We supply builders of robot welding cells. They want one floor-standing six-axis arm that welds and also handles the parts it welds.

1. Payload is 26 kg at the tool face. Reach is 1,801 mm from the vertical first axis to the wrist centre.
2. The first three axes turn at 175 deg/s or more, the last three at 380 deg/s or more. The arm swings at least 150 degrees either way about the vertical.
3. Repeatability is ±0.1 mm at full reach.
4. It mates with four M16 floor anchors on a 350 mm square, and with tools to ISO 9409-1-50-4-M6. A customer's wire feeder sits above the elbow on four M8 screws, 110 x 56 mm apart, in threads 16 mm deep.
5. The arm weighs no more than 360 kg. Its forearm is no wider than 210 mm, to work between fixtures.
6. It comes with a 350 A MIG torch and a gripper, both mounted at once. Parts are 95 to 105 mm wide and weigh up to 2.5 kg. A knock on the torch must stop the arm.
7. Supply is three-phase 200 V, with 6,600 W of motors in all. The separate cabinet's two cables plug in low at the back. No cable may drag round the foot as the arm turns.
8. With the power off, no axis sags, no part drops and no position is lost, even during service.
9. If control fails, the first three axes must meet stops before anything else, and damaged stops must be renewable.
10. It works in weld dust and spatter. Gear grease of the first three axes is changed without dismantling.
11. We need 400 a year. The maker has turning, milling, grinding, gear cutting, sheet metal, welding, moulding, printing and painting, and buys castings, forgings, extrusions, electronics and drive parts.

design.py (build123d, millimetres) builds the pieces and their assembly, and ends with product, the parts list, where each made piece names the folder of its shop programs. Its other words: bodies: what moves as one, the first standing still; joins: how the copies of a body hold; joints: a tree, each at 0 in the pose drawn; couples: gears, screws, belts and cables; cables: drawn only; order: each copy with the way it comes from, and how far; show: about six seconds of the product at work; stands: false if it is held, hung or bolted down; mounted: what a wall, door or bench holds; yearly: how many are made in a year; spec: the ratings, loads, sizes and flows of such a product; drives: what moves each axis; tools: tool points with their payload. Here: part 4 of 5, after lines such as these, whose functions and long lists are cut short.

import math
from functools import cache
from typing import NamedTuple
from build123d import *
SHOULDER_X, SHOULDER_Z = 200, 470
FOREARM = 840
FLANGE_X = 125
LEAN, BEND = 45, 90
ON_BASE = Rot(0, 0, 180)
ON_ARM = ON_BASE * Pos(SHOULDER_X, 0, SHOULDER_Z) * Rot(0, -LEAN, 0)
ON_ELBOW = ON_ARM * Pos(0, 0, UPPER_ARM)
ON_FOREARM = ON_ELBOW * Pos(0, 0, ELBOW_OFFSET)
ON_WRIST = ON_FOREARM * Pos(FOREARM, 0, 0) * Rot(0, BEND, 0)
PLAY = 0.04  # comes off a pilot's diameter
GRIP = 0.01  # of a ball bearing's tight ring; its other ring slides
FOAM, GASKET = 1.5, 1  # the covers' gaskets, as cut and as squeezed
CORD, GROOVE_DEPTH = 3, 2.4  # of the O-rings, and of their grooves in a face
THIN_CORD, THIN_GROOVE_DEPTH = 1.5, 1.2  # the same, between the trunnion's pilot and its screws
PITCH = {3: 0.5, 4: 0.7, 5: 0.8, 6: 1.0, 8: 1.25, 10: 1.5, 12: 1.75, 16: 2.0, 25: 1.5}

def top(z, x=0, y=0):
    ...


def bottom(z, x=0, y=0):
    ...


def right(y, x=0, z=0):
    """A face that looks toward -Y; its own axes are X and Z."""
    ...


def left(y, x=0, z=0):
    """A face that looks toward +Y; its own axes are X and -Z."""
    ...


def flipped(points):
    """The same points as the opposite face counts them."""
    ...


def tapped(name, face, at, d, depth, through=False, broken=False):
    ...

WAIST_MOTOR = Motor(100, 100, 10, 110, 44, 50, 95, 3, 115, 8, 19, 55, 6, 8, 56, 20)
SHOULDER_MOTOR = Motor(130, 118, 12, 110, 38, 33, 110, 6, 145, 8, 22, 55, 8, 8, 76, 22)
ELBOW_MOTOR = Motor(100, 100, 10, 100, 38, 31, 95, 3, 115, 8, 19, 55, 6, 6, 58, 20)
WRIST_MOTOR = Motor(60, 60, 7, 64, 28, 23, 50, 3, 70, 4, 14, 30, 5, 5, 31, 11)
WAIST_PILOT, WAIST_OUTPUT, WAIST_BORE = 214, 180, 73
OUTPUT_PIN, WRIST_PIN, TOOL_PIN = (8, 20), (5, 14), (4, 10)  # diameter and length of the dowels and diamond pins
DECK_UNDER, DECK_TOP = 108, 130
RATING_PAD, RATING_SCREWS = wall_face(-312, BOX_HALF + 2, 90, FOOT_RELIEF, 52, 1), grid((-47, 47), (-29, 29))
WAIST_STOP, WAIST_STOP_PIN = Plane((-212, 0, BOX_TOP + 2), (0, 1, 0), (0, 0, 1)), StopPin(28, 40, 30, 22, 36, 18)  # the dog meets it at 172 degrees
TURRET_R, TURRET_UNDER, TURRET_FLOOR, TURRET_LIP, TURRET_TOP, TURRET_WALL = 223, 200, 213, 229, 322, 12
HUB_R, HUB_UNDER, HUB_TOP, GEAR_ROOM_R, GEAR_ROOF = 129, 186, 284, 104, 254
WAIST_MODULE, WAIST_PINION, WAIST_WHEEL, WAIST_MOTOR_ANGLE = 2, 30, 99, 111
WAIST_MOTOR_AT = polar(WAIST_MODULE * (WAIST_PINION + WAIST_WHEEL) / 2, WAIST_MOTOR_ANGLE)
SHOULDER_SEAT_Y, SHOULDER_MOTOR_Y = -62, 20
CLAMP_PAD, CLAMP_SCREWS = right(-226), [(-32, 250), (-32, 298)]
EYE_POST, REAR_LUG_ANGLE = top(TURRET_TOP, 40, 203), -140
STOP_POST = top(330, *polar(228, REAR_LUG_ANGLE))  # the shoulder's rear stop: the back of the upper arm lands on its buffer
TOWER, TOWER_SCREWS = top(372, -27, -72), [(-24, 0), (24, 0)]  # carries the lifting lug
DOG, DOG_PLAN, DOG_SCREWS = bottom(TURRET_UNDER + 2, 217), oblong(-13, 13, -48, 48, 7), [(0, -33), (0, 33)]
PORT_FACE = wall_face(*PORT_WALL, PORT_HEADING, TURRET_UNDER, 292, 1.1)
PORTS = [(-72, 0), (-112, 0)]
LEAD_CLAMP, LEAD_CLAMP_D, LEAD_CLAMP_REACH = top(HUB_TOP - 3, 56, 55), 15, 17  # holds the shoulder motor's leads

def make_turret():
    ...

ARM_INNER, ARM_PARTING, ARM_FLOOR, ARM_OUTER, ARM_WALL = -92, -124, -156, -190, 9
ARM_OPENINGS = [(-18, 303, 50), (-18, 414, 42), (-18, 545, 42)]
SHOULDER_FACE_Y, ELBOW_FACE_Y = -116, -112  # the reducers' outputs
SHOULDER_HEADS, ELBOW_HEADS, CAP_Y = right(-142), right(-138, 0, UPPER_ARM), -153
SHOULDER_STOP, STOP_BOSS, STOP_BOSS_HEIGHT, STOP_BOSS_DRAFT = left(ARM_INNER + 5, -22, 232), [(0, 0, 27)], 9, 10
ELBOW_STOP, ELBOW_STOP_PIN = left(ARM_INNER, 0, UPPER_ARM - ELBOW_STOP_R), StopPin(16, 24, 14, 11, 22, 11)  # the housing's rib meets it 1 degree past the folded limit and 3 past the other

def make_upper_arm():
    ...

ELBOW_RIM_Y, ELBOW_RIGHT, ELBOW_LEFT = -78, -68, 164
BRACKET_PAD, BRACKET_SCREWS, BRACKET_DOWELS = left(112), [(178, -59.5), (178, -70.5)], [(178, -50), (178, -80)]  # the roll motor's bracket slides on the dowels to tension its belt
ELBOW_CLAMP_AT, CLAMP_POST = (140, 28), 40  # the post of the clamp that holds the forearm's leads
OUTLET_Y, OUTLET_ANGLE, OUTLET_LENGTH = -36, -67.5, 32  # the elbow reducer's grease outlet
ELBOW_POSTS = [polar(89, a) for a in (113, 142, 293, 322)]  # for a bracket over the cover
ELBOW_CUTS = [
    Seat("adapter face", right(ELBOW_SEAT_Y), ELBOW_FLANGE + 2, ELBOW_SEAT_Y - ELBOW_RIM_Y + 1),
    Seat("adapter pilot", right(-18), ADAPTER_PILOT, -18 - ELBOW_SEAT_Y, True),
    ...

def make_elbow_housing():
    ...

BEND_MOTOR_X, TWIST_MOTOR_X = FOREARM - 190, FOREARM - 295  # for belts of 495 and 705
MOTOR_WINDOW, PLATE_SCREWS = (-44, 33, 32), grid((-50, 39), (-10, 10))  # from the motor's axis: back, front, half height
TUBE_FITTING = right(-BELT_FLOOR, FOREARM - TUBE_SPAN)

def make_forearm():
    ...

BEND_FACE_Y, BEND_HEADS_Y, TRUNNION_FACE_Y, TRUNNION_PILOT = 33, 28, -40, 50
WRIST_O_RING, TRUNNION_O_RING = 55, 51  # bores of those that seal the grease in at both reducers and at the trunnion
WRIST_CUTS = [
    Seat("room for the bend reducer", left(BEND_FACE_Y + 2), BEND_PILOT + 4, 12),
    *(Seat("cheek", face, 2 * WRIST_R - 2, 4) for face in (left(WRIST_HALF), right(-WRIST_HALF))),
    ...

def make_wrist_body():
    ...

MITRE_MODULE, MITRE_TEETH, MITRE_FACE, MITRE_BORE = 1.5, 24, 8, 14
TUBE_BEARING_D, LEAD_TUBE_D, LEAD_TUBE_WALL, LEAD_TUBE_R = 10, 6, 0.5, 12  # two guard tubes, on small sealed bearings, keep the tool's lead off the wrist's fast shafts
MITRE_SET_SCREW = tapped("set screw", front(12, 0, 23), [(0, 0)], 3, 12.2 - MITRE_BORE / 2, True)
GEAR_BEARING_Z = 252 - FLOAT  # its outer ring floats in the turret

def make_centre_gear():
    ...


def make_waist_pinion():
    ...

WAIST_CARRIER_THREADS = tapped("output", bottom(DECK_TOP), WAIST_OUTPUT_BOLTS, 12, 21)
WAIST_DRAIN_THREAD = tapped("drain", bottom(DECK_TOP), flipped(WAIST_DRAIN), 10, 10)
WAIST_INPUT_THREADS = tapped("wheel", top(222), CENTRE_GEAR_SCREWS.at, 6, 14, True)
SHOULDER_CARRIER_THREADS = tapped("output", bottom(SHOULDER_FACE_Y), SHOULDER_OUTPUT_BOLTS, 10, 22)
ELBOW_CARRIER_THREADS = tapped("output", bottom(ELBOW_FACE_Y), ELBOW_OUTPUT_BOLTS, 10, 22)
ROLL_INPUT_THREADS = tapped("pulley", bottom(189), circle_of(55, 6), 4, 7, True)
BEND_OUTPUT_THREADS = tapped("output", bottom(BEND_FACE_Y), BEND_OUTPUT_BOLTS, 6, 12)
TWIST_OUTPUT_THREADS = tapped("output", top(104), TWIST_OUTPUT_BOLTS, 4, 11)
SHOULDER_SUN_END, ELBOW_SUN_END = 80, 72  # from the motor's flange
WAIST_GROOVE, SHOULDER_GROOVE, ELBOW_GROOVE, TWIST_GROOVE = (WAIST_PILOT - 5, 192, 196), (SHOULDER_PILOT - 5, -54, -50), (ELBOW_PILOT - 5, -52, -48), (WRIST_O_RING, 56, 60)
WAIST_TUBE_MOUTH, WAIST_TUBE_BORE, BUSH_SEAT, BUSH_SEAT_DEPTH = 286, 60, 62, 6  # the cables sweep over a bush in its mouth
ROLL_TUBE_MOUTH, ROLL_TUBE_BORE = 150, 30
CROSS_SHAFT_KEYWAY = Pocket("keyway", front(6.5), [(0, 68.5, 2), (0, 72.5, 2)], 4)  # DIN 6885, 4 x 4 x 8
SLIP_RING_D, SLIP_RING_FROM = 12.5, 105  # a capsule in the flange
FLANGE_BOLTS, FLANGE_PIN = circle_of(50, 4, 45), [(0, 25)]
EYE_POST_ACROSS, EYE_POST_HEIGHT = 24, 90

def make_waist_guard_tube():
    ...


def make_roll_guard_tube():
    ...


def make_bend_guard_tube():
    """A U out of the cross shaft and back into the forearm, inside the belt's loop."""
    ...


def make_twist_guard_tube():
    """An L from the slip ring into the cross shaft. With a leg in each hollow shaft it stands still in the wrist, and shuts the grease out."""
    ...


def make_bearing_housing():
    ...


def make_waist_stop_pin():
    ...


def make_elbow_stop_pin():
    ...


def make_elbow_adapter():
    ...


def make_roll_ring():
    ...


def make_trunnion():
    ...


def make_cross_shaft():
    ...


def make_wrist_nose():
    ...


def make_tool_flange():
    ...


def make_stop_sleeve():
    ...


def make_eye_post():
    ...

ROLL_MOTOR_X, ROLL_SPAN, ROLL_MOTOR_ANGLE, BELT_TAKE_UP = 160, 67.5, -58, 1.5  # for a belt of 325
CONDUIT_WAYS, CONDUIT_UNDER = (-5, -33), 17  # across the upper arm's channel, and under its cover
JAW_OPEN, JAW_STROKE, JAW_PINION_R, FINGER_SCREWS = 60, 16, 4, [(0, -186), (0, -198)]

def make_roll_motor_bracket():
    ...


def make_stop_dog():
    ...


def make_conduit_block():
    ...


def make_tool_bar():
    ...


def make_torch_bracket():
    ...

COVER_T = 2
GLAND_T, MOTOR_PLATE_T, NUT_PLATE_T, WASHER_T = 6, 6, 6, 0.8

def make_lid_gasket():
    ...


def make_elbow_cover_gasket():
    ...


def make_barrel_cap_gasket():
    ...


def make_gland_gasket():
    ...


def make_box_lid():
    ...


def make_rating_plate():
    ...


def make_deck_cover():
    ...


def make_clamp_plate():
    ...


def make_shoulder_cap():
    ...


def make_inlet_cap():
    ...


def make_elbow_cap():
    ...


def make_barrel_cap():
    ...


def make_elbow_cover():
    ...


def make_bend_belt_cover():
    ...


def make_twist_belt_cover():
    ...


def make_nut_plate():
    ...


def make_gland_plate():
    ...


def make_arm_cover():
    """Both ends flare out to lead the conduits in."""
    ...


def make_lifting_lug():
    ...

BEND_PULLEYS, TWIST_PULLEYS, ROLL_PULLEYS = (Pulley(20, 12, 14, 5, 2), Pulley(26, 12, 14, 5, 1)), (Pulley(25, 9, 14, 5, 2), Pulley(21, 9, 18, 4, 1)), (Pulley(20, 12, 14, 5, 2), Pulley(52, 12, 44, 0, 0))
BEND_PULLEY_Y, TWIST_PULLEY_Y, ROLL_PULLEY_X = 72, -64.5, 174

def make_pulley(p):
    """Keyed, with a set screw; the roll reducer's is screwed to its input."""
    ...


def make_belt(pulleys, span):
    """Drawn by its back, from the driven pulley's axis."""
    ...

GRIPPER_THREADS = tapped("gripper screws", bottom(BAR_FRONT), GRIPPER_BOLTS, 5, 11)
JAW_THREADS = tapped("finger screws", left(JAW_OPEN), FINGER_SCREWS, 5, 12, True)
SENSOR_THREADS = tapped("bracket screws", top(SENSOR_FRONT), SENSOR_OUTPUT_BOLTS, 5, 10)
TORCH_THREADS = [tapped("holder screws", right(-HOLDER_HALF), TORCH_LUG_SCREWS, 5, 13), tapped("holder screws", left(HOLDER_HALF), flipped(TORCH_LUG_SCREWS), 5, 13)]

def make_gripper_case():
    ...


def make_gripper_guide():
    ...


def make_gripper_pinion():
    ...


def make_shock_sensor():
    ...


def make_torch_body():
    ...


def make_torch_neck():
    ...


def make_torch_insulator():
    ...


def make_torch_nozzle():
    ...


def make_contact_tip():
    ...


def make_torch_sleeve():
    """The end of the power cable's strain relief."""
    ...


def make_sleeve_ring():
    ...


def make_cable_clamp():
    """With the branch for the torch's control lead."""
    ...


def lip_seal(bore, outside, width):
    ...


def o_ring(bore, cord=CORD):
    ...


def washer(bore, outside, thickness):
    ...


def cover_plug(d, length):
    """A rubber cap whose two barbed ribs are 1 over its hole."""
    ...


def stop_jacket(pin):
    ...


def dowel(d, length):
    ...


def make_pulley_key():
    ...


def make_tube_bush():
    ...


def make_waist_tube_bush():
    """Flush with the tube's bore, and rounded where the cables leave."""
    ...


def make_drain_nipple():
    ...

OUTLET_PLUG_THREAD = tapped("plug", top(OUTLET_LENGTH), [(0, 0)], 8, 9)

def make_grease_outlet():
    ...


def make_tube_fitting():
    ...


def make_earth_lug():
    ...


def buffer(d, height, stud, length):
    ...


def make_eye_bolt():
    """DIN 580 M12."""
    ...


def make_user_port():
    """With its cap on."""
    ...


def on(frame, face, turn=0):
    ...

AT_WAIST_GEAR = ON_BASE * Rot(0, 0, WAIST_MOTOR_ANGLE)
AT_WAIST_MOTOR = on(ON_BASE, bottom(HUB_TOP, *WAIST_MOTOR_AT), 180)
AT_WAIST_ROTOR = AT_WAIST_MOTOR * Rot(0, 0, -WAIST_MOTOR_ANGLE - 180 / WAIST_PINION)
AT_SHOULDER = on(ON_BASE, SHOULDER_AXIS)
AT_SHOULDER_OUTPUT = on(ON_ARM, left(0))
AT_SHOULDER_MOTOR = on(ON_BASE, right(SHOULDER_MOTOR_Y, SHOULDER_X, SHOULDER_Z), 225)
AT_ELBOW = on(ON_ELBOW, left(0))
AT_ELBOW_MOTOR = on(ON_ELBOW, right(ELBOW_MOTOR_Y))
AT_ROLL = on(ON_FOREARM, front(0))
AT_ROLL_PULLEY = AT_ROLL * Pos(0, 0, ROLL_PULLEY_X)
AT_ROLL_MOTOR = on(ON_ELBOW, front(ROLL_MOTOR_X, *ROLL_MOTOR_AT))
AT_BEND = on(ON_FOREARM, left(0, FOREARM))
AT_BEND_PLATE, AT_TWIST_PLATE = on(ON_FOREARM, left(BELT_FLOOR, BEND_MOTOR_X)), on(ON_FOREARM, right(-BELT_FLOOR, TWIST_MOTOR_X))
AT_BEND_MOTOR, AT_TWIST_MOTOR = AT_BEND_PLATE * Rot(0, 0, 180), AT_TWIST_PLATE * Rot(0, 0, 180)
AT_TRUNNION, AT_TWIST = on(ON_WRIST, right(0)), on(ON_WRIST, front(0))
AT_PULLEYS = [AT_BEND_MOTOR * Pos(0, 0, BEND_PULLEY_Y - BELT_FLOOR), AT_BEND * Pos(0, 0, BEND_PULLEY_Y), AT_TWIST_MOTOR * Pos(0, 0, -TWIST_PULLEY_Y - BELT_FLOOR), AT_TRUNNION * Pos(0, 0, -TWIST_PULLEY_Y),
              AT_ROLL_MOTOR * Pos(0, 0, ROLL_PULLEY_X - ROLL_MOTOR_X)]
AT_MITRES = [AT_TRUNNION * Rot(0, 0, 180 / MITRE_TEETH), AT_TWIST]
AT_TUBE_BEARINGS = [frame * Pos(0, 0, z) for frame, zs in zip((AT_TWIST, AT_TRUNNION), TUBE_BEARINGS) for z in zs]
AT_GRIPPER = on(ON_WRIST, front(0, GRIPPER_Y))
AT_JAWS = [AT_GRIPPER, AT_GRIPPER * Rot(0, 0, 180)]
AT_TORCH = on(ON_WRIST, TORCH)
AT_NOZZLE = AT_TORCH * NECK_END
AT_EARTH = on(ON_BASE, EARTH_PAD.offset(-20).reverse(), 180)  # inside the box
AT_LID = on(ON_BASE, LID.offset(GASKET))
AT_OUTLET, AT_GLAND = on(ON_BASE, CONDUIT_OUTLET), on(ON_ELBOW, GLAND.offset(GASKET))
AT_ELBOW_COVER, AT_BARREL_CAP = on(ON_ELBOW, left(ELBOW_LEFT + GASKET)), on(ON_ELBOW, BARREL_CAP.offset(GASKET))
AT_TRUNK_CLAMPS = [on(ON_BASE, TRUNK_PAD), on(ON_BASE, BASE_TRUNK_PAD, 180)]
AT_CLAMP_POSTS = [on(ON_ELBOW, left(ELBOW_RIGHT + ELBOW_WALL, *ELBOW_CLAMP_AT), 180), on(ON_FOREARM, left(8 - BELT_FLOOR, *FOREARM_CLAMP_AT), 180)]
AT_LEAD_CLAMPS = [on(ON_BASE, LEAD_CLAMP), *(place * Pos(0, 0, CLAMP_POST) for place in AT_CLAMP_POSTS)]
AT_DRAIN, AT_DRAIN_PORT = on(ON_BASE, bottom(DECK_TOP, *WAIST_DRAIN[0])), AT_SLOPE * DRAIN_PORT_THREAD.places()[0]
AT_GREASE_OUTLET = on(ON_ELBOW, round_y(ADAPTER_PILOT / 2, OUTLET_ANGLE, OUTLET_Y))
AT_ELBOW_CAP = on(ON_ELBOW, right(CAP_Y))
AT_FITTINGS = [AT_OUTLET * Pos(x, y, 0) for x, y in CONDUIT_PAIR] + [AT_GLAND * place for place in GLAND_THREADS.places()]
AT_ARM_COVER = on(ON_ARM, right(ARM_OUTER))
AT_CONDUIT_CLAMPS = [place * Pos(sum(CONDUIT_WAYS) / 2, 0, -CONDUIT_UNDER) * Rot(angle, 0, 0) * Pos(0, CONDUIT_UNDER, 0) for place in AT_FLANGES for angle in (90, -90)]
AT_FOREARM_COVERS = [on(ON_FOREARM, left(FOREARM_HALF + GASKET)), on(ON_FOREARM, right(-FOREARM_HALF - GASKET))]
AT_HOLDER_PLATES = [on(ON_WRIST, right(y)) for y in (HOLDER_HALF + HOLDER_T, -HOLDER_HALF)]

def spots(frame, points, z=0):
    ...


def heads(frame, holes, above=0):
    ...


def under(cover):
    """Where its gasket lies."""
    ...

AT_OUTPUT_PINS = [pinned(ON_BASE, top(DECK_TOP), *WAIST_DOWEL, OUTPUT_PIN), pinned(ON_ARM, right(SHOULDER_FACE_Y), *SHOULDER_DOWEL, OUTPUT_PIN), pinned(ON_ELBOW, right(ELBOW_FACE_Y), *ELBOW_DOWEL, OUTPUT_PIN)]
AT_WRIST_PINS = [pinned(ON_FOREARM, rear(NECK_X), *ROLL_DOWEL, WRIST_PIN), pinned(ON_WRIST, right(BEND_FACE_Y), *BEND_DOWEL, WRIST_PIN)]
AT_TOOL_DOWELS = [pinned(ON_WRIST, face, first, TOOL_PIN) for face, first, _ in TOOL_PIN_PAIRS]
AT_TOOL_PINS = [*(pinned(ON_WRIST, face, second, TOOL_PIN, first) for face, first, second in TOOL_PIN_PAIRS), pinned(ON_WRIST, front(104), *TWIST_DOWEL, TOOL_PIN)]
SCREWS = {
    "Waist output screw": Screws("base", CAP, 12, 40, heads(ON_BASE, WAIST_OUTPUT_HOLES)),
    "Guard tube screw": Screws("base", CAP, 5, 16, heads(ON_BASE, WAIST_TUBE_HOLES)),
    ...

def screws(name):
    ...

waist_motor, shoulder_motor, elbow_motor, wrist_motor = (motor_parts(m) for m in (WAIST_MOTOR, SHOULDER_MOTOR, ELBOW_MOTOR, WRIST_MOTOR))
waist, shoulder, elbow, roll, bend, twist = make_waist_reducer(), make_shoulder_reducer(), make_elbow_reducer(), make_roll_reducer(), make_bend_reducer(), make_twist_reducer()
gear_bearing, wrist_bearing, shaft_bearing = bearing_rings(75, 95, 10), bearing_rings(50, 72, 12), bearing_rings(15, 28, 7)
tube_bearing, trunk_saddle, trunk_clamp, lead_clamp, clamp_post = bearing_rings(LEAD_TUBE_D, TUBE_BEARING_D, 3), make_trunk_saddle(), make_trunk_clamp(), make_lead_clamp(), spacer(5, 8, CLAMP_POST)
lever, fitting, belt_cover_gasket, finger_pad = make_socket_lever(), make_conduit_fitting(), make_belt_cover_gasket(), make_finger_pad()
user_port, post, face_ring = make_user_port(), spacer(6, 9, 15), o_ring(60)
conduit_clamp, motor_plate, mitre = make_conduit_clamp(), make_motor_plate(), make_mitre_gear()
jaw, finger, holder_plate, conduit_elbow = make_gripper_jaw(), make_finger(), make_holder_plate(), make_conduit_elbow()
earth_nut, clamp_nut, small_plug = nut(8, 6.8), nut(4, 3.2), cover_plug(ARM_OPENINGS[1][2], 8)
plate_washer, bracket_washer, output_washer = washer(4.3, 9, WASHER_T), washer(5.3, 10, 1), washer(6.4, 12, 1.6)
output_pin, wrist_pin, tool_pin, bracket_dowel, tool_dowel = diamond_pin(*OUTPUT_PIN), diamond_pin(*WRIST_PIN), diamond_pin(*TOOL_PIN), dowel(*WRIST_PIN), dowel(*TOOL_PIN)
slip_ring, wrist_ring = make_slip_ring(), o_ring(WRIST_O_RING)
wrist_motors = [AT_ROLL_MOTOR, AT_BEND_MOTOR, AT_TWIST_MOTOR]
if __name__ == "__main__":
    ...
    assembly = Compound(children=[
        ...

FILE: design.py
        AT_DRAIN * make_drain_nipple(),  # Drain nipple-1
        AT_DRAIN_PORT * make_user_port(),  # Drain port-1
        under(AT_LID) * make_lid_gasket(),  # Lid gasket-1
        AT_LID * make_box_lid(),  # Box lid-1
        *[AT_EARTH * Pos(0, 0, z) * earth_nut for z in (0, 8.6)],  # Earth nut
        AT_EARTH * Pos(0, 0, 6.8) * make_earth_lug(),  # Earth lug-1
        AT_EARTH * Pos(0, 0, 7.8) * washer(8.4, 15, 0.8),  # Earth lock washer-1
        on(ON_BASE, RATING_PAD) * make_rating_plate(),  # Rating plate-1
        on(ON_BASE, WAIST_STOP) * make_waist_stop_pin(),  # Waist stop pin-1
        on(ON_BASE, WAIST_STOP) * stop_jacket(WAIST_STOP_PIN),  # Waist stop jacket-1
        ON_BASE * Pos(0, 0, DECK_UNDER + GROOVE_DEPTH / 2) * o_ring(WAIST_BORE),  # Guard tube O-ring-1
        ON_BASE * make_waist_guard_tube(),  # Waist guard tube-1
        ON_BASE * Pos(0, 0, WAIST_TUBE_MOUTH) * make_waist_tube_bush(),  # Waist tube bush-1
        ON_BASE * waist[0],  # Waist reducer case-1
        ON_BASE * waist[1],  # Waist reducer carrier-1
        AT_WAIST_GEAR * waist[2],  # Waist reducer input-1
        ON_BASE * Pos(0, 0, WAIST_GROOVE[1] + 2) * o_ring(WAIST_GROOVE[0]),  # Waist case O-ring-1
        ON_BASE * Pos(0, 0, DECK_TOP + GROOVE_DEPTH / 2) * o_ring(90),  # Waist output O-ring-1
        AT_WAIST_GEAR * make_centre_gear(),  # Centre gear-1
        ON_BASE * Pos(0, 0, GEAR_BEARING_Z) * gear_bearing[0],  # Centre gear bearing inner ring-1
        ON_BASE * Pos(0, 0, GEAR_BEARING_Z) * gear_bearing[1],  # Centre gear bearing outer ring-1
        on(ON_BASE, bottom(HUB_TOP - 1)) * lip_seal(65, 85, 8),  # Waist lip seal-1
        ON_BASE * make_turret(),  # Turret-1
        AT_WAIST_MOTOR * waist_motor[0],  # Waist motor stator-1
        AT_WAIST_ROTOR * waist_motor[1],  # Waist motor rotor-1
        AT_WAIST_MOTOR * waist_motor[2],  # Waist motor brake-1
        AT_WAIST_MOTOR * waist_motor[3],  # Waist motor encoder-1
        AT_WAIST_ROTOR * make_waist_pinion(),  # Waist pinion-1
        AT_WAIST_ROTOR * Pos(0, 0, 55.5) * washer(8.4, 24, 2),  # Waist pinion washer-1
        on(ON_BASE, DOG) * make_stop_dog(),  # Stop dog-1
        on(ON_BASE, TOWER) * make_lifting_lug(),  # Lifting lug-1
        on(ON_BASE, STOP_POST) * buffer(26, 18, 10, 18),  # Shoulder buffer-1
        on(ON_BASE, EYE_POST) * make_eye_post(),  # Eye post-1
        on(ON_BASE, EYE_POST.offset(EYE_POST_HEIGHT)) * make_eye_bolt(),  # Eye bolt-1
        *[place * trunk_saddle for place in AT_TRUNK_CLAMPS],  # Trunk saddle
        *[place * trunk_clamp for place in AT_TRUNK_CLAMPS],  # Trunk clamp
        *[place * lead_clamp for place in AT_LEAD_CLAMPS],  # Lead clamp
        *[place * clamp_post for place in AT_CLAMP_POSTS],  # Clamp post
        *[place * user_port for place in spots(on(ON_BASE, PORT_FACE), PORTS)],  # User port
        on(ON_BASE, top(TURRET_TOP)) * make_deck_cover(),  # Deck cover-1
        on(ON_BASE, CLAMP_PAD) * make_clamp_plate(),  # Clamp plate-1
        AT_OUTLET * make_conduit_block(),  # Conduit block-1
        *[place * fitting for place in AT_FITTINGS[:2]],  # Conduit fitting
        *[place * conduit_elbow for place in AT_FITTINGS[2:]],  # Conduit elbow
        AT_SHOULDER_MOTOR * shoulder_motor[0],  # Shoulder motor stator-1
        AT_SHOULDER_MOTOR * shoulder_motor[1],  # Shoulder motor rotor-1
        AT_SHOULDER_MOTOR * shoulder_motor[2],  # Shoulder motor brake-1
        AT_SHOULDER_MOTOR * shoulder_motor[3],  # Shoulder motor encoder-1
        on(ON_BASE, right(6, SHOULDER_X, SHOULDER_Z)) * lip_seal(40, 62, 8),  # Shoulder lip seal-1
        AT_SHOULDER * shoulder[0],  # Shoulder reducer case-1
        AT_SHOULDER_OUTPUT * shoulder[1],  # Shoulder reducer carrier-1
        AT_SHOULDER_MOTOR * shoulder[2],  # Shoulder reducer input-1
        AT_SHOULDER_MOTOR * Pos(0, 0, SHOULDER_SUN_END) * washer(8.7, 13, 1),  # Shoulder input washer-1
        AT_SHOULDER * Pos(0, 0, SHOULDER_GROOVE[1] + 2) * o_ring(SHOULDER_GROOVE[0]),  # Shoulder case O-ring-1
        *[place * Pos(0, 0, y + GROOVE_DEPTH / 2) * face_ring for place, y in [(AT_SHOULDER, SHOULDER_FACE_Y), (AT_ELBOW, ELBOW_FACE_Y)]],  # Output O-ring
        ON_ARM * make_upper_arm(),  # Upper arm-1
        on(ON_ARM, right(CAP_Y)) * make_shoulder_cap(),  # Shoulder cap-1
        AT_ELBOW_CAP * make_elbow_cap(),  # Elbow cap-1

        AT_ELBOW_CAP * Pos(0, 0, 3) * make_inlet_cap(),  # Inlet cap-1
        on(ON_ARM, SHOULDER_STOP) * make_stop_sleeve(),  # Stop sleeve-1
        on(ON_ARM, SHOULDER_STOP.offset(25)) * cover_plug(32, 8),  # Stop sleeve plug-1
        on(ON_ARM, left(ARM_INNER, *ARM_OPENINGS[0][:2])) * cover_plug(ARM_OPENINGS[0][2], 8),  # Large core plug-1
        *[on(ON_ARM, left(ARM_INNER, x, z)) * small_plug for x, z, _ in ARM_OPENINGS[1:]],  # Small core plug
        on(ON_ARM, ELBOW_STOP) * make_elbow_stop_pin(),  # Elbow stop pin-1
        on(ON_ARM, ELBOW_STOP) * stop_jacket(ELBOW_STOP_PIN),  # Elbow stop jacket-1
        AT_ARM_COVER * make_arm_cover(),  # Arm cover-1
        *[place * conduit_clamp for place in AT_CONDUIT_CLAMPS],  # Conduit clamp
        *[place * Pos(0, 0, -COVER_T - 2 * CONDUIT_UNDER - 3.2) * clamp_nut for place in SCREWS["Conduit clamp screw"].places],  # Conduit clamp nut
        AT_ELBOW * elbow[0],  # Elbow reducer case-1
        AT_ELBOW * elbow[1],  # Elbow reducer carrier-1
        AT_ELBOW_MOTOR * elbow[2],  # Elbow reducer input-1
        AT_ELBOW_MOTOR * Pos(0, 0, ELBOW_SUN_END) * washer(6.7, 10, 1),  # Elbow input washer-1
        AT_ELBOW * Pos(0, 0, ELBOW_GROOVE[1] + 2) * o_ring(ELBOW_GROOVE[0]),  # Elbow case O-ring-1
        AT_ELBOW * make_elbow_adapter(),  # Elbow adapter-1
        AT_GREASE_OUTLET * make_grease_outlet(),  # Grease outlet-1
        on(ON_ELBOW, right(-26)) * lip_seal(35, 52, 7),  # Elbow lip seal-1
        AT_ELBOW_MOTOR * elbow_motor[0],  # Elbow motor stator-1
        AT_ELBOW_MOTOR * elbow_motor[1],  # Elbow motor rotor-1
        AT_ELBOW_MOTOR * elbow_motor[2],  # Elbow motor brake-1
        AT_ELBOW_MOTOR * elbow_motor[3],  # Elbow motor encoder-1
        ON_ELBOW * make_elbow_housing(),  # Elbow housing-1
        on(ON_ELBOW, right(ELBOW_LEFT + FOAM)) * make_elbow_cover_gasket(),  # Elbow cover gasket-1
        on(ON_ELBOW, right(ELBOW_LEFT + GASKET + COVER_T)) * make_elbow_cover(),  # Elbow cover-1
        under(AT_BARREL_CAP) * make_barrel_cap_gasket(),  # Barrel cap gasket-1
        AT_BARREL_CAP * make_barrel_cap(),  # Barrel cap-1
        under(AT_GLAND) * make_gland_gasket(),  # Gland gasket-1
        AT_GLAND * make_gland_plate(),  # Gland plate-1
        *[place * post for place in spots(AT_ELBOW_COVER, flipped(ELBOW_POSTS), COVER_T)],  # Bracket post
        *[place * bracket_dowel for place in heads(ON_ELBOW, BRACKET_DOWEL_HOLES, -BRACKET_DOWEL_HOLES.depth)],  # Bracket dowel
        *[place * bracket_washer for place in spots(on(ON_ELBOW, BRACKET_PAD), BRACKET_SCREWS, 10)],  # Roll bracket washer
        ON_ELBOW * make_roll_motor_bracket(),  # Roll motor bracket-1
        *[place * wrist_motor[0] for place in wrist_motors],  # Wrist motor stator
        *[place * wrist_motor[1] for place in wrist_motors],  # Wrist motor rotor
        *[place * wrist_motor[2] for place in wrist_motors],  # Wrist motor brake
        *[place * wrist_motor[3] for place in wrist_motors],  # Wrist motor encoder
        AT_PULLEYS[4] * make_pulley(ROLL_PULLEYS[0]),  # Roll motor pulley-1
        AT_ROLL_PULLEY * make_pulley(ROLL_PULLEYS[1]),  # Roll pulley-1
        AT_ROLL_PULLEY * Pos(0, 0, 1.5) * Rot(0, 0, ROLL_MOTOR_ANGLE + 180) * make_belt(ROLL_PULLEYS, ROLL_SPAN),  # Roll belt-1
        AT_ROLL * roll[0],  # Roll reducer case-1
        AT_ROLL * roll[1],  # Roll reducer carrier-1
        AT_ROLL * roll[2],  # Roll reducer input-1
        AT_ROLL * make_roll_ring(),  # Roll ring-1
        AT_ROLL * make_roll_guard_tube(),  # Roll guard tube-1
        AT_ROLL * Pos(0, 0, ROLL_TUBE_MOUTH) * make_tube_bush(),  # Guard tube bush-1
        ON_FOREARM * make_forearm(),  # Forearm-1
        *[under(place) * belt_cover_gasket for place in AT_FOREARM_COVERS],  # Belt cover gasket
        AT_FOREARM_COVERS[0] * make_bend_belt_cover(),  # Bend belt cover-1
        AT_FOREARM_COVERS[1] * make_twist_belt_cover(),  # Twist belt cover-1
        AT_FOREARM_COVERS[1] * Pos(0, 0, -NUT_PLATE_T) * make_nut_plate(),  # Nut plate-1
        on(ON_FOREARM, right(0, FOREARM)) * make_bearing_housing(),  # Bearing housing-1
        on(ON_FOREARM, TUBE_FITTING) * make_tube_fitting(),  # Tube fitting-1
        on(ON_FOREARM, right(0, FOREARM)) * make_bend_guard_tube(),  # Bend guard tube-1
        *[p * plate_washer for place in (AT_BEND_PLATE, AT_TWIST_PLATE) for p in spots(place, PLATE_SCREWS, MOTOR_PLATE_T)],  # Motor plate washer
        *[place * motor_plate for place in (AT_BEND_PLATE, AT_TWIST_PLATE)],  # Motor plate
        AT_PULLEYS[0] * make_pulley(BEND_PULLEYS[0]),  # Bend motor pulley-1
        AT_PULLEYS[1] * make_pulley(BEND_PULLEYS[1]),  # Bend pulley-1
        AT_PULLEYS[2] * make_pulley(TWIST_PULLEYS[0]),  # Twist motor pulley-1
        AT_PULLEYS[3] * make_pulley(TWIST_PULLEYS[1]),  # Twist pulley-1
        AT_BEND * Pos(0, 0, BEND_PULLEY_Y + 1.5) * make_belt(BEND_PULLEYS, FOREARM - BEND_MOTOR_X),  # Bend belt-1
        on(ON_FOREARM, right(TWIST_PULLEY_Y - 1.5, FOREARM)) * make_belt(TWIST_PULLEYS, FOREARM - TWIST_MOTOR_X),  # Twist belt-1
        AT_BEND * bend[0],  # Bend reducer case-1
        on(ON_WRIST, left(0)) * bend[1],  # Bend reducer flexspline-1
        AT_BEND * bend[2],  # Bend reducer wave generator-1
        ON_WRIST * make_wrist_body(),  # Wrist body-1
        *[place * wrist_ring for place in (on(ON_WRIST, left(BEND_FACE_Y + GROOVE_DEPTH / 2)), AT_TWIST * Pos(0, 0, TWIST_GROOVE[1] + 2))],  # Wrist O-ring
        on(ON_WRIST, right(TRUNNION_FACE_Y + THIN_GROOVE_DEPTH / 2)) * o_ring(TRUNNION_O_RING, THIN_CORD),  # Trunnion O-ring-1
        *[place * output_washer for place in heads(ON_WRIST, BEND_OUTPUT_HOLES)],  # Bend output washer
        AT_TRUNNION * make_trunnion(),  # Trunnion-1
        AT_TRUNNION * Pos(0, 0, 50) * wrist_bearing[0],  # Wrist bearing inner ring-1
        AT_TRUNNION * Pos(0, 0, 50) * wrist_bearing[1],  # Wrist bearing outer ring-1
        *[AT_TRUNNION * Pos(0, 0, z) * shaft_bearing[0] for z in (27, 55)],  # Cross shaft bearing inner ring
        *[AT_TRUNNION * Pos(0, 0, z) * shaft_bearing[1] for z in (27, 55)],  # Cross shaft bearing outer ring
        AT_TRUNNION * make_cross_shaft(),  # Cross shaft-1
        on(AT_TRUNNION, CROSS_SHAFT_KEYWAY.face) * make_pulley_key(),  # Pulley key-1
        on(AT_TRUNNION, bottom(42)) * lip_seal(15, 24, 7),  # Cross shaft lip seal-1
        *[place * tube_bearing[0] for place in AT_TUBE_BEARINGS],  # Tube bearing inner ring
        *[place * tube_bearing[1] for place in AT_TUBE_BEARINGS],  # Tube bearing outer ring
        *[place * mitre for place in AT_MITRES],  # Mitre gear
        AT_TWIST * twist[0],  # Twist reducer case-1
        AT_TWIST * twist[1],  # Twist reducer flexspline-1
        AT_TWIST * twist[2],  # Twist reducer wave generator-1
        AT_TWIST * make_twist_guard_tube(),  # Twist guard tube-1
        AT_TWIST * make_wrist_nose(),  # Wrist nose-1
        AT_TWIST * make_tool_flange(),  # Tool flange-1
        AT_TWIST * Pos(*FLANGE_PIN[0], FLANGE_X - 7) * dowel(6, 14),  # Flange pin-1
        AT_TWIST * slip_ring[0],  # Slip ring capsule-1
        AT_TWIST * slip_ring[1],  # Slip ring shaft-1
        *[place * output_pin for place in AT_OUTPUT_PINS],  # Output diamond pin
        *[place * wrist_pin for place in AT_WRIST_PINS],  # Wrist diamond pin
        *[place * tool_dowel for place in AT_TOOL_DOWELS],  # Tool dowel
        *[place * tool_pin for place in AT_TOOL_PINS],  # Tool diamond pin
        ON_WRIST * make_tool_bar(),  # Tool bar-1
        AT_GRIPPER * make_gripper_case(),  # Gripper case-1
        AT_GRIPPER * make_gripper_guide(),  # Gripper guide-1
        AT_GRIPPER * make_gripper_pinion(),  # Gripper pinion-1
        *[place * jaw for place in AT_JAWS],  # Gripper jaw
        *[place * finger for place in AT_JAWS],  # Finger
        *[on(place, right(JAW_OPEN)) * finger_pad for place in AT_JAWS],  # Finger pad
        AT_TWIST * make_shock_sensor(),  # Shock sensor-1
        ON_WRIST * make_torch_bracket(),  # Torch bracket-1
        *[place * holder_plate for place in AT_HOLDER_PLATES],  # Holder plate
        AT_TORCH * make_torch_body(),  # Torch body-1
        AT_TORCH * make_torch_neck(),  # Torch neck-1
        AT_NOZZLE * make_torch_insulator(),  # Torch insulator-1
        AT_NOZZLE * make_torch_nozzle(),  # Torch nozzle-1
        AT_NOZZLE * make_contact_tip(),  # Contact tip-1
        AT_TORCH * make_torch_sleeve(),  # Torch sleeve-1
        AT_TORCH * make_sleeve_ring(),  # Sleeve ring-1
        AT_TORCH * make_cable_clamp(),  # Torch cable clamp-1
        *screws("Waist output screw"),  # Waist output screw
        *screws("Guard tube screw"),  # Guard tube screw
        *screws("Socket plate screw"),  # Socket plate screw
        *screws("Socket screw"),  # Socket screw
        *screws("Lid screw"),  # Lid screw
        *screws("Rating plate screw"),  # Rating plate screw
        *screws("Earth screw"),  # Earth screw
        *screws("Inspection plug"),  # Inspection plug
        *screws("Waist case screw"),  # Waist case screw
        *screws("Centre gear screw with thread lock"),  # Centre gear screw with thread lock
        *screws("Waist pinion screw with thread lock"),  # Waist pinion screw with thread lock
        *screws("Waist motor screw"),  # Waist motor screw
        *screws("Stop dog screw with thread lock"),  # Stop dog screw with thread lock
        *screws("Lifting lug screw with thread lock"),  # Lifting lug screw with thread lock
        *screws("Eye post stud"),  # Eye post stud
        *screws("Trunk clamp screw with thread lock"),  # Trunk clamp screw with thread lock
        *screws("Lead clamp screw"),  # Lead clamp screw
        *screws("Deck screw"),  # Deck screw
        *screws("Clamp plate screw with thread lock"),  # Clamp plate screw with thread lock
        *screws("Conduit block screw"),  # Conduit block screw
        *screws("Grease plug"),  # Grease plug
        *screws("Shoulder case screw"),  # Shoulder case screw
        *screws("Shoulder motor screw"),  # Shoulder motor screw
        *screws("Shoulder input screw with thread lock"),  # Shoulder input screw with thread lock
        *screws("Shoulder output screw"),  # Shoulder output screw
        *screws("Hub plug"),  # Hub plug
        *screws("Grease inlet plug"),  # Grease inlet plug
        *screws("Shoulder cap screw"),  # Shoulder cap screw
        *screws("Stop sleeve screw with thread lock"),  # Stop sleeve screw with thread lock
        *screws("Arm cover screw"),  # Arm cover screw
        *screws("Conduit clamp screw"),  # Conduit clamp screw
        *screws("Elbow output screw"),  # Elbow output screw
        *screws("Elbow cap screw"),  # Elbow cap screw
        *screws("Inlet cap screw"),  # Inlet cap screw
        *screws("Elbow case screw"),  # Elbow case screw
        *screws("Elbow motor screw"),  # Elbow motor screw
        *screws("Elbow input screw with thread lock"),  # Elbow input screw with thread lock
        *screws("Adapter plug"),  # Adapter plug
        *screws("Lobe plug"),  # Lobe plug
        *screws("Elbow cover screw"),  # Elbow cover screw
        *screws("Side plug"),  # Side plug
        *screws("Barrel cap screw"),  # Barrel cap screw
        *screws("Gland plate screw"),  # Gland plate screw
        *screws("Roll motor screw"),  # Roll motor screw
        *screws("Roll bracket screw with thread lock"),  # Roll bracket screw with thread lock
        *screws("Roll pulley screw with thread lock"),  # Roll pulley screw with thread lock
        *screws("Roll case screw"),  # Roll case screw
        *screws("Roll output screw"),  # Roll output screw
        *screws("Bend case screw"),  # Bend case screw
        *screws("Bend motor screw"),  # Bend motor screw
        *screws("Twist motor screw"),  # Twist motor screw
        *screws("Motor plate screw with thread lock"),  # Motor plate screw with thread lock
        *screws("Pulley set screw with thread lock"),  # Pulley set screw with thread lock
        *screws("Mitre set screw with thread lock"),  # Mitre set screw with thread lock
        *screws("Forearm cover screw"),  # Forearm cover screw
        *screws("Nut plate screw"),  # Nut plate screw
        *screws("Bearing housing screw"),  # Bearing housing screw
        *screws("Bend output screw"),  # Bend output screw
        *screws("Wrist grease plug"),  # Wrist grease plug
        *screws("Trunnion screw"),  # Trunnion screw
        *screws("Nose screw"),  # Nose screw
        *screws("Flange screw"),  # Flange screw
        *screws("Tool bar screw"),  # Tool bar screw
        *screws("Gripper screw"),  # Gripper screw
        *screws("Finger screw with thread lock"),  # Finger screw with thread lock
        *screws("Sensor screw"),  # Sensor screw
        *screws("Torch bracket screw"),  # Torch bracket screw
        *screws("Bracket end screw"),  # Bracket end screw
        *screws("Holder plate screw"),  # Holder plate screw
    ])


# ================================================================ product

GREY, WHITE, MOTOR_BLACK, BRIGHT, URETHANE = "#4a4d56 paint", "#d9ddd5 paint", "#25251f paint", "#ecece6 zinc steel", "#b9b49c plastic"
IRON, DUCTILE, CAST_AL, BAR_AL, SHEET_AL, SHEET, C45, GEAR_STEEL = (
    "cast iron", "ductile iron", "aluminium A356", "aluminium 6061-T6", "aluminium 5052-H32", "steel DC01", "steel C45", "alloy steel 42CrMo4")


def made(name, material, finish, **more):
    return {name: {"folder": name.lower().replace(" ", "_"), "material": material, "finish": finish, **more}}


def bought(name, what, finish="steel", grams=None, material="steel", holes=(), stud=None):
    threads = [t for h in holes for t in h.threads()]
    if stud:
        threads.append({"male": True, "d": stud[0], "pitch": PITCH[stud[0]], "from": [0, 0, 0], "to": [0, 0, -stud[1]]})
    return {name: {"bought": what, "finish": finish, "material": material, **({"grams": grams} if grams else {}), **({"threads": threads} if threads else {})}}


def servo(name, what, m, grams):
    return (bought(f"{name} motor stator", what, MOTOR_BLACK, grams[0]) | bought(f"{name} motor rotor", what, "steel", grams[1], holes=[m.end_hole])
            | bought(f"{name} motor brake", what, MOTOR_BLACK, grams[2]) | bought(f"{name} motor encoder", what, MOTOR_BLACK, grams[3], "aluminium"))


CYCLOIDAL, STRAIN_WAVE = ("case", "carrier", "input"), ("case", "flexspline", "wave generator")


def reducer(name, what, parts, grams, output_threads=(), input_threads=()):
    return (bought(f"{name} reducer {parts[0]}", what, "blackened steel", grams[0]) | bought(f"{name} reducer {parts[1]}", what, "steel", grams[1], holes=output_threads)
            | bought(f"{name} reducer {parts[2]}", what, "steel", grams[2], holes=input_threads))


def bearing(name, what, grams):
    return bought(f"{name} bearing inner ring", what, grams=round(0.4 * grams, 1)) | bought(f"{name} bearing outer ring", what, grams=round(0.6 * grams, 1))


def pulley(name, p):
    fixing = "keyway and set screw" if p.key else "six counterbored holes"
    return bought(name, f"toothed pulley HTD 5M, {p.teeth} teeth, for a {p.belt} mm belt, bore {p.bore}, {('no flange', 'one flange', 'two flanges')[p.flanges]}, {fixing}", "aluminium", material="aluminium",
                  holes=[p.set_screw] if p.key else [])


def socket(name, what, grams):
    return bought(f"{name} socket", what, "#8f9188 paint", grams, "aluminium") | bought(f"{name} socket lever", what, "#a5a58f steel", 35)


# The gripper presses with 200 N a jaw; its rubber pads hold 20 kg by friction and carry 3 kg safely at full speed. The 26 kg are the flange's.
# The torch ends at its sleeve: current, gas and wire come by the cable of a feeder, which is no part of the arm.
GRIPPER = "servo gripper 24 V 2 A with spring-applied brake, absolute encoder and keyed M8 plugs, rack and pinion jaws, 16 mm stroke each, 400 N"
MIG, SLIP_RING = "air-cooled MIG robot torch 350 A", f"capsule slip ring {SLIP_RING_D} across, 6 ways of 2 A, 250 rpm"
PIECES = {}
for entry in [
    made("Base", IRON, GREY), made("Turret", DUCTILE, GREY), made("Upper arm", DUCTILE, WHITE), made("Elbow housing", CAST_AL, WHITE), made("Forearm", CAST_AL, WHITE), made("Wrist body", CAST_AL, WHITE),
    *(made(name, GEAR_STEEL, "steel") for name in ("Centre gear", "Waist pinion")),
    *(made(name, C45, "steel") for name in ("Waist guard tube", "Roll guard tube", "Trunnion", "Cross shaft", "Bearing housing")),
    *(made(name, C45, BRIGHT) for name in ("Stop sleeve", "Stop dog", "Eye post")),
    *(made(name, "structural steel S355", BRIGHT) for name in ("Waist stop pin", "Elbow stop pin")),
    *(made(f"{name} gasket", "foam", "black rubber") for name in ("Socket plate", "Lid", "Elbow cover", "Barrel cap", "Gland", "Belt cover")), made("Finger pad", "rubber NBR", "black rubber"),
    made("Tool flange", C45, "blackened steel"), made("Roll ring", BAR_AL, WHITE), made("Wrist nose", BAR_AL, WHITE), made("Conduit block", BAR_AL, GREY),
    *(made(name, BAR_AL, "aluminium") for name in ("Elbow adapter", "Roll motor bracket", "Tool bar", "Torch bracket")),
    made("Finger", BAR_AL, "#2b2c2a aluminium"), *(made(name, "acetal (POM)", "black plastic") for name in ("Trunk saddle", "Trunk clamp", "Conduit clamp")),
    *(made(name, "stainless steel 304", "stainless steel") for name in ("Bend guard tube", "Twist guard tube")),
    *(made(name, SHEET_AL, WHITE) for name in ("Arm cover", "Elbow cover", "Bend belt cover", "Twist belt cover", "Barrel cap", "Shoulder cap", "Elbow cap", "Inlet cap", "Gland plate")),
    *(made(name, SHEET_AL, "aluminium") for name in ("Box lid", "Rating plate", "Motor plate", "Nut plate", "Holder plate")),
    *(made(name, "mild steel S235", GREY) for name in ("Socket plate", "Clamp plate")), made("Deck cover", SHEET, GREY), made("Lifting lug", "structural steel S355", MOTOR_BLACK),
    servo("Waist", "AC servo motor 200 V 2.0 kW, 6.4 N m at 3000 rpm, 4500 at most, with shaft seal, 24 V brake 8 N m and 17-bit absolute encoder that counts turns without a battery", WAIST_MOTOR, (3500, 1400, 1200, 300)),
    servo("Shoulder", "AC servo motor 200 V 2.0 kW, 12.7 N m at 1500 rpm and 16 A, 4500 at most, with shaft seal, 24 V brake 20 N m and 17-bit absolute encoder that counts turns without a battery", SHOULDER_MOTOR, (5800, 3000, 1800, 400)),
    servo("Elbow", "AC servo motor 200 V 1.4 kW, 6.7 N m at 2000 rpm, 4500 at most, with shaft seal, 24 V brake 8 N m and 17-bit absolute encoder that counts turns without a battery", ELBOW_MOTOR, (3300, 1400, 1100, 250)),
    servo("Wrist", "AC servo motor 200 V 400 W, 1.27 N m at 3000 rpm, 6000 at most, with low angled plugs, 24 V brake 1.6 N m and 17-bit absolute encoder that counts turns without a battery", WRIST_MOTOR, (880, 320, 400, 80)),
    reducer("Waist", "hollow cycloidal reducer 120C, 36.75:1, with angular contact main bearings for 3920 N m", CYCLOIDAL, (8500, 9700, 1300), [WAIST_CARRIER_THREADS, WAIST_DRAIN_THREAD], [WAIST_INPUT_THREADS]),
    reducer("Shoulder", "cycloidal reducer 125N, 121:1, with angular contact main bearings", CYCLOIDAL, (5400, 8500, 400), [SHOULDER_CARRIER_THREADS]),
    reducer("Elbow", "cycloidal reducer 60N, 111:1, with angular contact main bearings", CYCLOIDAL, (3400, 5500, 280), [ELBOW_CARRIER_THREADS]),
    reducer("Roll", "hollow cycloidal reducer 10C, 27:1, sealed, through-bolted, with angular contact main bearings", CYCLOIDAL, (1800, 2800, 280), (), [ROLL_INPUT_THREADS]),
    reducer("Bend", "strain wave reducer size 25, 50:1, sealed, with crossed roller bearing", STRAIN_WAVE, (850, 600, 250), [BEND_OUTPUT_THREADS]),
    reducer("Twist", "strain wave reducer size 17, 50:1, sealed, hollow shaft, with crossed roller bearing", STRAIN_WAVE, (400, 320, 130), [TWIST_OUTPUT_THREADS]),
    bearing("Centre gear", "ball bearing 6815, 75 x 95 x 10", 150), bearing("Wrist", "ball bearing 6910-2RS, 50 x 72 x 12", 130),
    bearing("Cross shaft", "ball bearing 6902-2RS C3, 15 x 28 x 7", 16), bearing("Tube", "ball bearing MR106-2RS, 6 x 10 x 3", 0.7),
    bought("Mitre gear", f"hardened and ground spiral mitre gear, one of a pair, module {MITRE_MODULE}, {MITRE_TEETH} teeth, bore {MITRE_BORE}", holes=[MITRE_SET_SCREW]),
    pulley("Bend motor pulley", BEND_PULLEYS[0]), pulley("Bend pulley", BEND_PULLEYS[1]), pulley("Twist motor pulley", TWIST_PULLEYS[0]), pulley("Twist pulley", TWIST_PULLEYS[1]),
    pulley("Roll motor pulley", ROLL_PULLEYS[0]), pulley("Roll pulley", ROLL_PULLEYS[1]), bought("Pulley key", "parallel key DIN 6885 A 4 x 4 x 8"),
    bought("Roll belt", "toothed belt HTD 325-5M-12", "black rubber", material="rubber CR"),
    bought("Bend belt", "toothed belt HTD 495-5M-12", "black rubber", material="rubber CR"), bought("Twist belt", "toothed belt HTD 705-5M-9", "black rubber", material="rubber CR"),
    *(bought(f"{name} lip seal", f"lip seal {size} FKM", "black rubber", material="rubber FKM") for name, size in [("Waist", "65 x 85 x 8"), ("Shoulder", "40 x 62 x 8"), ("Elbow", "35 x 52 x 7"), ("Cross shaft", "15 x 24 x 7")]),
    {f"{name} O-ring": {"bought": f"ORING {bore}x{CORD}", "material": "rubber NBR"} for name, bore in [("Waist case", WAIST_GROOVE[0]), ("Waist output", 90), ("Guard tube", WAIST_BORE), ("Shoulder case", SHOULDER_GROOVE[0]), ("Elbow case", ELBOW_GROOVE[0]), ("Output", 60), ("Wrist", WRIST_O_RING)]},
    {"Trunnion O-ring": {"bought": f"ORING {TRUNNION_O_RING}x{THIN_CORD}", "material": "rubber NBR"}},
    bought("Waist pinion washer", "washer ISO 7093 M8"), bought("Bend output washer", "hardened washer ISO 7089 M6, 300 HV"),
    bought("Shoulder input washer", "bonded sealing washer M8, 8.7 x 13 x 1"), bought("Elbow input washer", "bonded sealing washer M6, 6.7 x 10 x 1"),
    bought("Shoulder buffer", "urethane buffer 26 x 18 on an M10 stud", URETHANE, 30, "TPU", stud=(10, 18)),
    *(bought(f"{name} stop jacket", f"urethane tube {pin.jacket_bore:g} x {pin.jacket}, {pin.height} long, 90 Shore A", URETHANE, material="TPU") for name, pin in [("Waist", WAIST_STOP_PIN), ("Elbow", ELBOW_STOP_PIN)]),
    bought("Lead clamp", f"rubber-lined cable clamp DIN 3016, {LEAD_CLAMP_D} across"),
    bought("Clamp post", f"hexagon spacer M5 x {CLAMP_POST}, male and female", "zinc steel", holes=[tapped("screw", top(CLAMP_POST), [(0, 0)], 5, 10)], stud=(5, 8)),
    *(bought(f"{name} tube bush", f"push-in cable bush for a {d} mm hole", "black plastic", material="PA6") for name, d in [("Guard", ROLL_TUBE_BORE), ("Waist", BUSH_SEAT)]),
    bought("Drain nipple", "long push-in fitting M10 for an 8 mm tube", "brass", material="brass", stud=(10, 8)), bought("Drain port", "bulkhead push-in fitting M12 for an 8 mm tube, with cap", "chrome", 45, "brass", stud=(12, 10)),
    bought("Grease outlet", f"grease port extension M10 to M8, {OUTLET_LENGTH} long", "zinc steel", holes=[OUTLET_PLUG_THREAD], stud=(10, 6)),
    bought("Slip ring capsule", SLIP_RING, "black plastic", 5, "PBT-GF30"), bought("Slip ring shaft", SLIP_RING, "black plastic", 2, "PBT-GF30"),
    bought("Tube fitting", f"compression fitting M12 for a {LEAD_TUBE_D} mm tube, bored through", "brass", 18, "brass", stud=(12, 8)),
    *(bought(name, f"ribbed cover plug {d}", "#3a3d40 plastic", material="rubber NBR") for name, d in [("Stop sleeve plug", 32), ("Large core plug", 50), ("Small core plug", 42)]),
    bought("Eye bolt", "eye bolt DIN 580 M12", BRIGHT, stud=(12, 20.5)),
    socket("Power", "heavy-duty socket Han 16 B with two levers and coding pins, male modules: 9 x 40 A 830 V, 24 x 10 A 250 V, earth", 300),
    socket("Signal", "heavy-duty socket Han 16 B with two levers and coding pins, female insert Han 40 D: 40 x 10 A, earth", 260),
    bought("Conduit fitting", "conduit fitting M25", "black plastic", 30, "PA6", stud=(25, 12)),
    bought("Conduit elbow", "45 degree swivel conduit fitting M25", "#d9ddd5 plastic", 35, "PA6", stud=(25, 12)),
    bought("User port", "spare bulkhead port M12 with cap", "chrome", 45, "brass", stud=(12, 10)),
    bought("Bracket post", "hexagon spacer M6 x 15, male and female", WHITE, stud=(6, 9)),
    bought("Earth lug", "ring terminal M8 for 6 mm2", "steel", material="copper"), bought("Earth lock washer", "serrated lock washer DIN 6798 A 8.4"),
    {"Earth nut": {"bought": "ISO4032 M8"}, "Flange pin": {"bought": "ISO2338 6x14"},
     "Bracket dowel": {"bought": "ISO2338 5x14"}, "Motor plate washer": {"bought": "ISO7089 M4"}, "Roll bracket washer": {"bought": "ISO7089 M5"}, "Conduit clamp nut": {"bought": "ISO4032 M4"}},
    {"Tool dowel": {"bought": f"ISO2338 {TOOL_PIN[0]}x{TOOL_PIN[1]}"}},
    *(bought(f"{name} diamond pin", f"hardened and ground diamond locating pin {d} x {length}, shank {d - 2 * GRIP:g}, head {d - PLAY:g}") for name, (d, length) in [("Output", OUTPUT_PIN), ("Wrist", WRIST_PIN), ("Tool", TOOL_PIN)]),
    bought("Gripper case", GRIPPER, "#2c2f30 paint", 480, "aluminium", [GRIPPER_THREADS]), bought("Gripper guide", GRIPPER, "aluminium", 220, "aluminium"), bought("Gripper pinion", GRIPPER, "steel", 5),
    bought("Gripper jaw", GRIPPER, "steel", 110, holes=[JAW_THREADS]),
    bought("Shock sensor", "torch shock sensor with a 24 V break contact and a keyed M8 plug", "#3b3b42 paint", 380, "aluminium", [SENSOR_THREADS]),
    bought("Torch body", MIG, "#0c0c0c plastic", 1100, "PA6-GF30", TORCH_THREADS), bought("Torch neck", MIG, "#8a887c steel", 190, "brass"), bought("Torch insulator", MIG, "#55554c plastic", 15, "bakelite"),
    bought("Torch nozzle", MIG, "#e4e4d8 steel", 60, "copper"), bought("Contact tip", MIG, "copper", 20, "copper"), bought("Torch sleeve", MIG, "#0c0c0c plastic", 260, "PA6"),
    bought("Sleeve ring", MIG, "steel", 8), bought("Torch cable clamp", MIG, "#f02420 plastic", 90, "PA6"),
    {name: {"bought": f"{s.standard} M{s.d}x{s.length}", "finish": "zinc steel"} for name, s in SCREWS.items()},
]:
    PIECES |= entry


def one(*names):
    return [f"{name}-1" for name in names]


def some(name, *numbers):
    return [f"{name}-{k}" for k in numbers or range(1, len(SCREWS[name].places) + 1)]


def motor(name, k=1, parts=("stator", "brake", "encoder")):
    return [f"{name} motor {part}-{k}" for part in parts]


def whole_motor(name, k=1):
    return motor(name, k) + motor(name, k, ["rotor"])


def unit(name, parts=CYCLOIDAL):
    return [f"{name} reducer {part}-1" for part in parts]


def trunk_clamp_set(k):
    return [f"Trunk saddle-{k}", f"Trunk clamp-{k}", *some("Trunk clamp screw with thread lock", 2 * k - 1, 2 * k)]


def tool_pins(*pairs):
    return [copy for k in pairs for copy in (f"Tool dowel-{k}", f"Tool diamond pin-{k}")]


def lead_clamp_set(k):
    return [f"Lead clamp-{k}", f"Lead clamp screw-{k}", *[f"Clamp post-{k - 1}"] * (k > 1)]


TORCH_PARTS = one("Torch body", "Torch neck", "Torch insulator", "Torch nozzle", "Contact tip", "Torch sleeve", "Sleeve ring", "Torch cable clamp")
CORE_PLUGS = one("Large core plug") + some("Small core plug", 1, 2)
BODIES = {
    "base": one("Base", "Waist reducer carrier", "Waist output O-ring", "Waist guard tube", "Waist tube bush", "Guard tube O-ring", "Waist stop pin", "Waist stop jacket", "Output diamond pin") + trunk_clamp_set(2),
    "turret": one("Turret", "Waist reducer case", "Waist case O-ring", "Centre gear bearing outer ring", "Waist lip seal", "Stop dog", "Lifting lug", "Eye post", "Shoulder buffer", "Eye bolt", "Deck cover",
                  "Clamp plate", "Conduit block", "Shoulder lip seal", "Shoulder reducer case", "Shoulder case O-ring") + motor("Waist") + motor("Shoulder") + some("User port", 1, 2) + some("Conduit fitting", 1, 2) + trunk_clamp_set(1) + lead_clamp_set(1),
    "waist input": one("Waist reducer input", "Centre gear", "Centre gear bearing inner ring"),
    "waist rotor": one("Waist motor rotor", "Waist pinion", "Waist pinion washer"),
    "shoulder rotor": one("Shoulder motor rotor", "Shoulder reducer input", "Shoulder input washer"),

    "upper arm": one("Upper arm", "Shoulder reducer carrier", "Elbow reducer carrier", "Shoulder cap", "Elbow cap", "Inlet cap", "Stop sleeve", "Stop sleeve plug", "Elbow stop pin", "Elbow stop jacket", "Arm cover")
    + CORE_PLUGS + some("Output O-ring", 1, 2) + some("Output diamond pin", 2, 3) + some("Conduit clamp", 1, 2, 3, 4) + some("Conduit clamp nut", 1, 2, 3, 4),
    "elbow rotor": one("Elbow motor rotor", "Elbow reducer input", "Elbow input washer"),
    "elbow": one("Elbow housing", "Elbow reducer case", "Elbow case O-ring", "Elbow adapter", "Elbow lip seal", "Elbow cover", "Barrel cap", "Gland plate", "Roll motor bracket", "Roll reducer case", "Roll ring",
                 "Roll belt", "Grease outlet", "Elbow cover gasket", "Barrel cap gasket", "Gland gasket")
    + motor("Elbow") + motor("Wrist") + some("Conduit elbow", 1, 2) + some("Bracket dowel", 1, 2) + some("Bracket post", 1, 2, 3, 4) + some("Roll bracket washer", 1, 2) + lead_clamp_set(2),
    "roll rotor": ["Wrist motor rotor-1", "Roll motor pulley-1", "Pulley set screw with thread lock-5"],
    "roll input": one("Roll reducer input", "Roll pulley"),
    "forearm": one("Forearm", "Roll reducer carrier", "Roll guard tube", "Bend reducer case", "Wrist bearing outer ring", "Bend belt", "Twist belt", "Bend belt cover", "Twist belt cover", "Nut plate",
                   "Bearing housing", "Tube fitting", "Bend guard tube", "Guard tube bush", "Wrist diamond pin")
    + motor("Wrist", 2) + motor("Wrist", 3) + some("Motor plate", 1, 2) + some("Motor plate washer", *range(1, 9)) + some("Belt cover gasket", 1, 2) + some("Tube bearing inner ring", 4) + lead_clamp_set(3),
    "bend rotor": ["Wrist motor rotor-2", "Bend motor pulley-1", "Pulley set screw with thread lock-1"],
    "bend input": ["Bend reducer wave generator-1", "Bend pulley-1", "Pulley set screw with thread lock-2"],
    "twist rotor": ["Wrist motor rotor-3", "Twist motor pulley-1", "Pulley set screw with thread lock-3"],
    "wrist": one("Wrist body", "Bend reducer flexspline", "Trunnion", "Wrist bearing inner ring", "Twist reducer case", "Wrist nose", "Cross shaft lip seal", "Twist guard tube", "Slip ring shaft", "Trunnion O-ring")
    + some("Cross shaft bearing outer ring", 1, 2) + some("Tube bearing inner ring", 1, 2, 3) + some("Bend output washer", *range(1, 9)) + some("Wrist diamond pin", 2) + some("Wrist O-ring", 1, 2),
    "cross shaft": one("Cross shaft", "Mitre gear", "Mitre set screw with thread lock", "Twist pulley", "Pulley key") + some("Cross shaft bearing inner ring", 1, 2) + some("Tube bearing outer ring", 3, 4) + ["Pulley set screw with thread lock-4"],
    "twist input": ["Twist reducer wave generator-1", "Mitre gear-2", "Mitre set screw with thread lock-2"] + some("Tube bearing outer ring", 1, 2),
    "flange": one("Tool flange", "Twist reducer flexspline", "Slip ring capsule", "Flange pin", "Tool bar", "Gripper case", "Gripper guide", "Shock sensor", "Torch bracket") + some("Holder plate", 1, 2) + TORCH_PARTS
    + some("Tool diamond pin", 6) + tool_pins(1, 2, 3, 4, 5),
    "gripper": one("Gripper pinion"),
    "outer jaw": ["Gripper jaw-1", "Finger-1", "Finger pad-1"] + some("Finger screw with thread lock", 1, 2),
    "inner jaw": ["Gripper jaw-2", "Finger-2", "Finger pad-2"] + some("Finger screw with thread lock", 3, 4),
}
for name, s in SCREWS.items():
    if s.body:
        BODIES[s.body] += some(name)


def point(frame, x=0, y=0, z=0):
    return [round(v, 4) for v in (frame * Pos(x, y, z)).position]


def way(frame, x=0, y=0, z=1):
    return [round(v, 6) for v in ((frame * Pos(x, y, z)).position - frame.position).normalized()]


def hinge(name, carrier, moves, frame, z=0, limits=None):
    return {"name": name, "type": "hinge", "on": carrier, "moves": moves, "at": point(frame, z=z), "axis": way(frame), **({"range": limits} if limits else {})}


def jaw_slide(name, frame):
    return {"name": name, "type": "slide", "on": "flange", "moves": name, "at": point(frame, 7, 20, 182), "axis": way(frame, 0, -1, 0), "range": [0, JAW_STROKE]}


GRIP_TURN = math.floor(math.degrees(JAW_STROKE / JAW_PINION_R))
JOINTS = [
    hinge("waist", "base", "turret", ON_BASE, 170, [-170, 170]),
    hinge("shoulder", "turret", "upper arm", AT_SHOULDER, -75, [LEAN - 95, LEAN + 155]),  # forward is positive
    hinge("elbow", "upper arm", "elbow", on(ON_ELBOW, right(0)), 75, [-80, 200]),  # up is positive
    hinge("roll", "elbow", "forearm", AT_ROLL, 240, [-190, 190]),
    hinge("bend", "forearm", "wrist", AT_BEND, 0, [-120 - BEND, 120 - BEND]),  # down is positive
    hinge("twist", "wrist", "flange", AT_TWIST, 85, [-360, 360]),
    hinge("waist input", "turret", "waist input", ON_BASE, 240),
    hinge("waist rotor", "turret", "waist rotor", on(ON_BASE, top(HUB_TOP, *WAIST_MOTOR_AT))),
    hinge("shoulder rotor", "turret", "shoulder rotor", AT_SHOULDER, SHOULDER_MOTOR_Y),
    hinge("elbow rotor", "elbow", "elbow rotor", AT_ELBOW_MOTOR),
    hinge("roll input", "elbow", "roll input", AT_ROLL, 210),
    hinge("roll rotor", "elbow", "roll rotor", AT_ROLL_MOTOR),
    hinge("bend input", "forearm", "bend input", AT_BEND, 66),
    hinge("bend rotor", "forearm", "bend rotor", AT_BEND_MOTOR),
    hinge("twist input", "wrist", "twist input", AT_TWIST, 57),
    hinge("cross shaft", "wrist", "cross shaft", AT_TRUNNION, 45),
    hinge("twist rotor", "forearm", "twist rotor", AT_TWIST_MOTOR),
    hinge("gripper", "flange", "gripper", AT_GRIPPER * Rot(180, 0, 0), -180, [0, GRIP_TURN]),
    jaw_slide("outer jaw", AT_JAWS[0]), jaw_slide("inner jaw", AT_JAWS[1]),
]
# The waist's gears run in its reducer's grease, and the mitre gears in the wrist body, which is sealed and filled with semi-fluid grease.
COUPLES = [
    {"follows": "waist input", "drive": "waist", "ratio": -36.75, "between": one("Waist reducer input", "Waist reducer carrier"), "unit": True},
    {"follows": "waist rotor", "drive": "waist input", "ratio": -WAIST_WHEEL / WAIST_PINION, "between": one("Waist pinion", "Centre gear")},
    {"follows": "shoulder rotor", "drive": "shoulder", "ratio": 121, "between": one("Shoulder reducer input", "Shoulder reducer carrier"), "unit": True},
    {"follows": "elbow rotor", "drive": "elbow", "ratio": -111, "between": one("Elbow reducer input", "Elbow reducer carrier"), "unit": True},
    {"follows": "roll input", "drive": "roll", "ratio": 27, "between": one("Roll reducer input", "Roll reducer carrier"), "unit": True},
    {"follows": "roll rotor", "drive": "roll input", "between": one("Roll motor pulley", "Roll pulley"), "belt": "Roll belt-1"},
    {"follows": "bend input", "drive": "bend", "ratio": -50, "between": one("Bend reducer wave generator", "Bend reducer flexspline"), "unit": True},
    {"follows": "bend rotor", "drive": "bend input", "between": one("Bend motor pulley", "Bend pulley"), "belt": "Bend belt-1"},
    {"follows": "twist input", "drive": "twist", "ratio": -50, "between": one("Twist reducer wave generator", "Twist reducer flexspline"), "unit": True},
    {"follows": "cross shaft", "drive": "twist input", "ratio": -1, "between": some("Mitre gear", 1, 2)},
    {"follows": "twist rotor", "drive": "cross shaft", "between": one("Twist motor pulley", "Twist pulley"), "belt": "Twist belt-1"},
    *({"follows": jaw, "drive": "gripper", "ratio": math.radians(JAW_PINION_R), "between": [f"Gripper jaw-{k}", "Gripper pinion-1"], "unit": True} for k, jaw in enumerate(("outer jaw", "inner jaw"), 1)),
]


def drive(joint, name, k, rated, peak, speed, **more):
    return {"joint": joint, "by": motor(name, k, ("stator", "rotor")), "rated": rated, "peak": peak, "speed": speed, "brake": True, **more}


# The motor's torque times the ratio at 80 to 85%, or the reducer's own limit where that is lower.
# The controller ramps by load and pose to keep the roll reducer's bearing under its 686 N m: with 26 kg at full reach, the shoulder over 0.45 s, or shoulder and elbow together over 0.7 s.
DRIVES = [drive("waist", "Waist", 1, 620, 1850, 201), drive("shoulder", "Shoulder", 1, 1225, 3060, 199), drive("elbow", "Elbow", 1, 600, 1500, 218),
          drive("roll", "Wrist", 1, 71, 210, 434), drive("bend", "Wrist", 2, 51, 127, 450), drive("twist", "Wrist", 3, 26, 44, 720, **{"with": "bend"}),
          {"joint": "gripper", "by": one("Gripper guide", "Gripper pinion"), "rated": 1.6, "peak": 1.6, "speed": 860, "brake": True}]


def each(copies, to):
    return [(copy, to) for copy in copies]


TOOL_PIN_SEATS = one("Tool bar", "Tool bar", "Shock sensor", "Holder plate", "Holder plate", "Twist reducer flexspline")
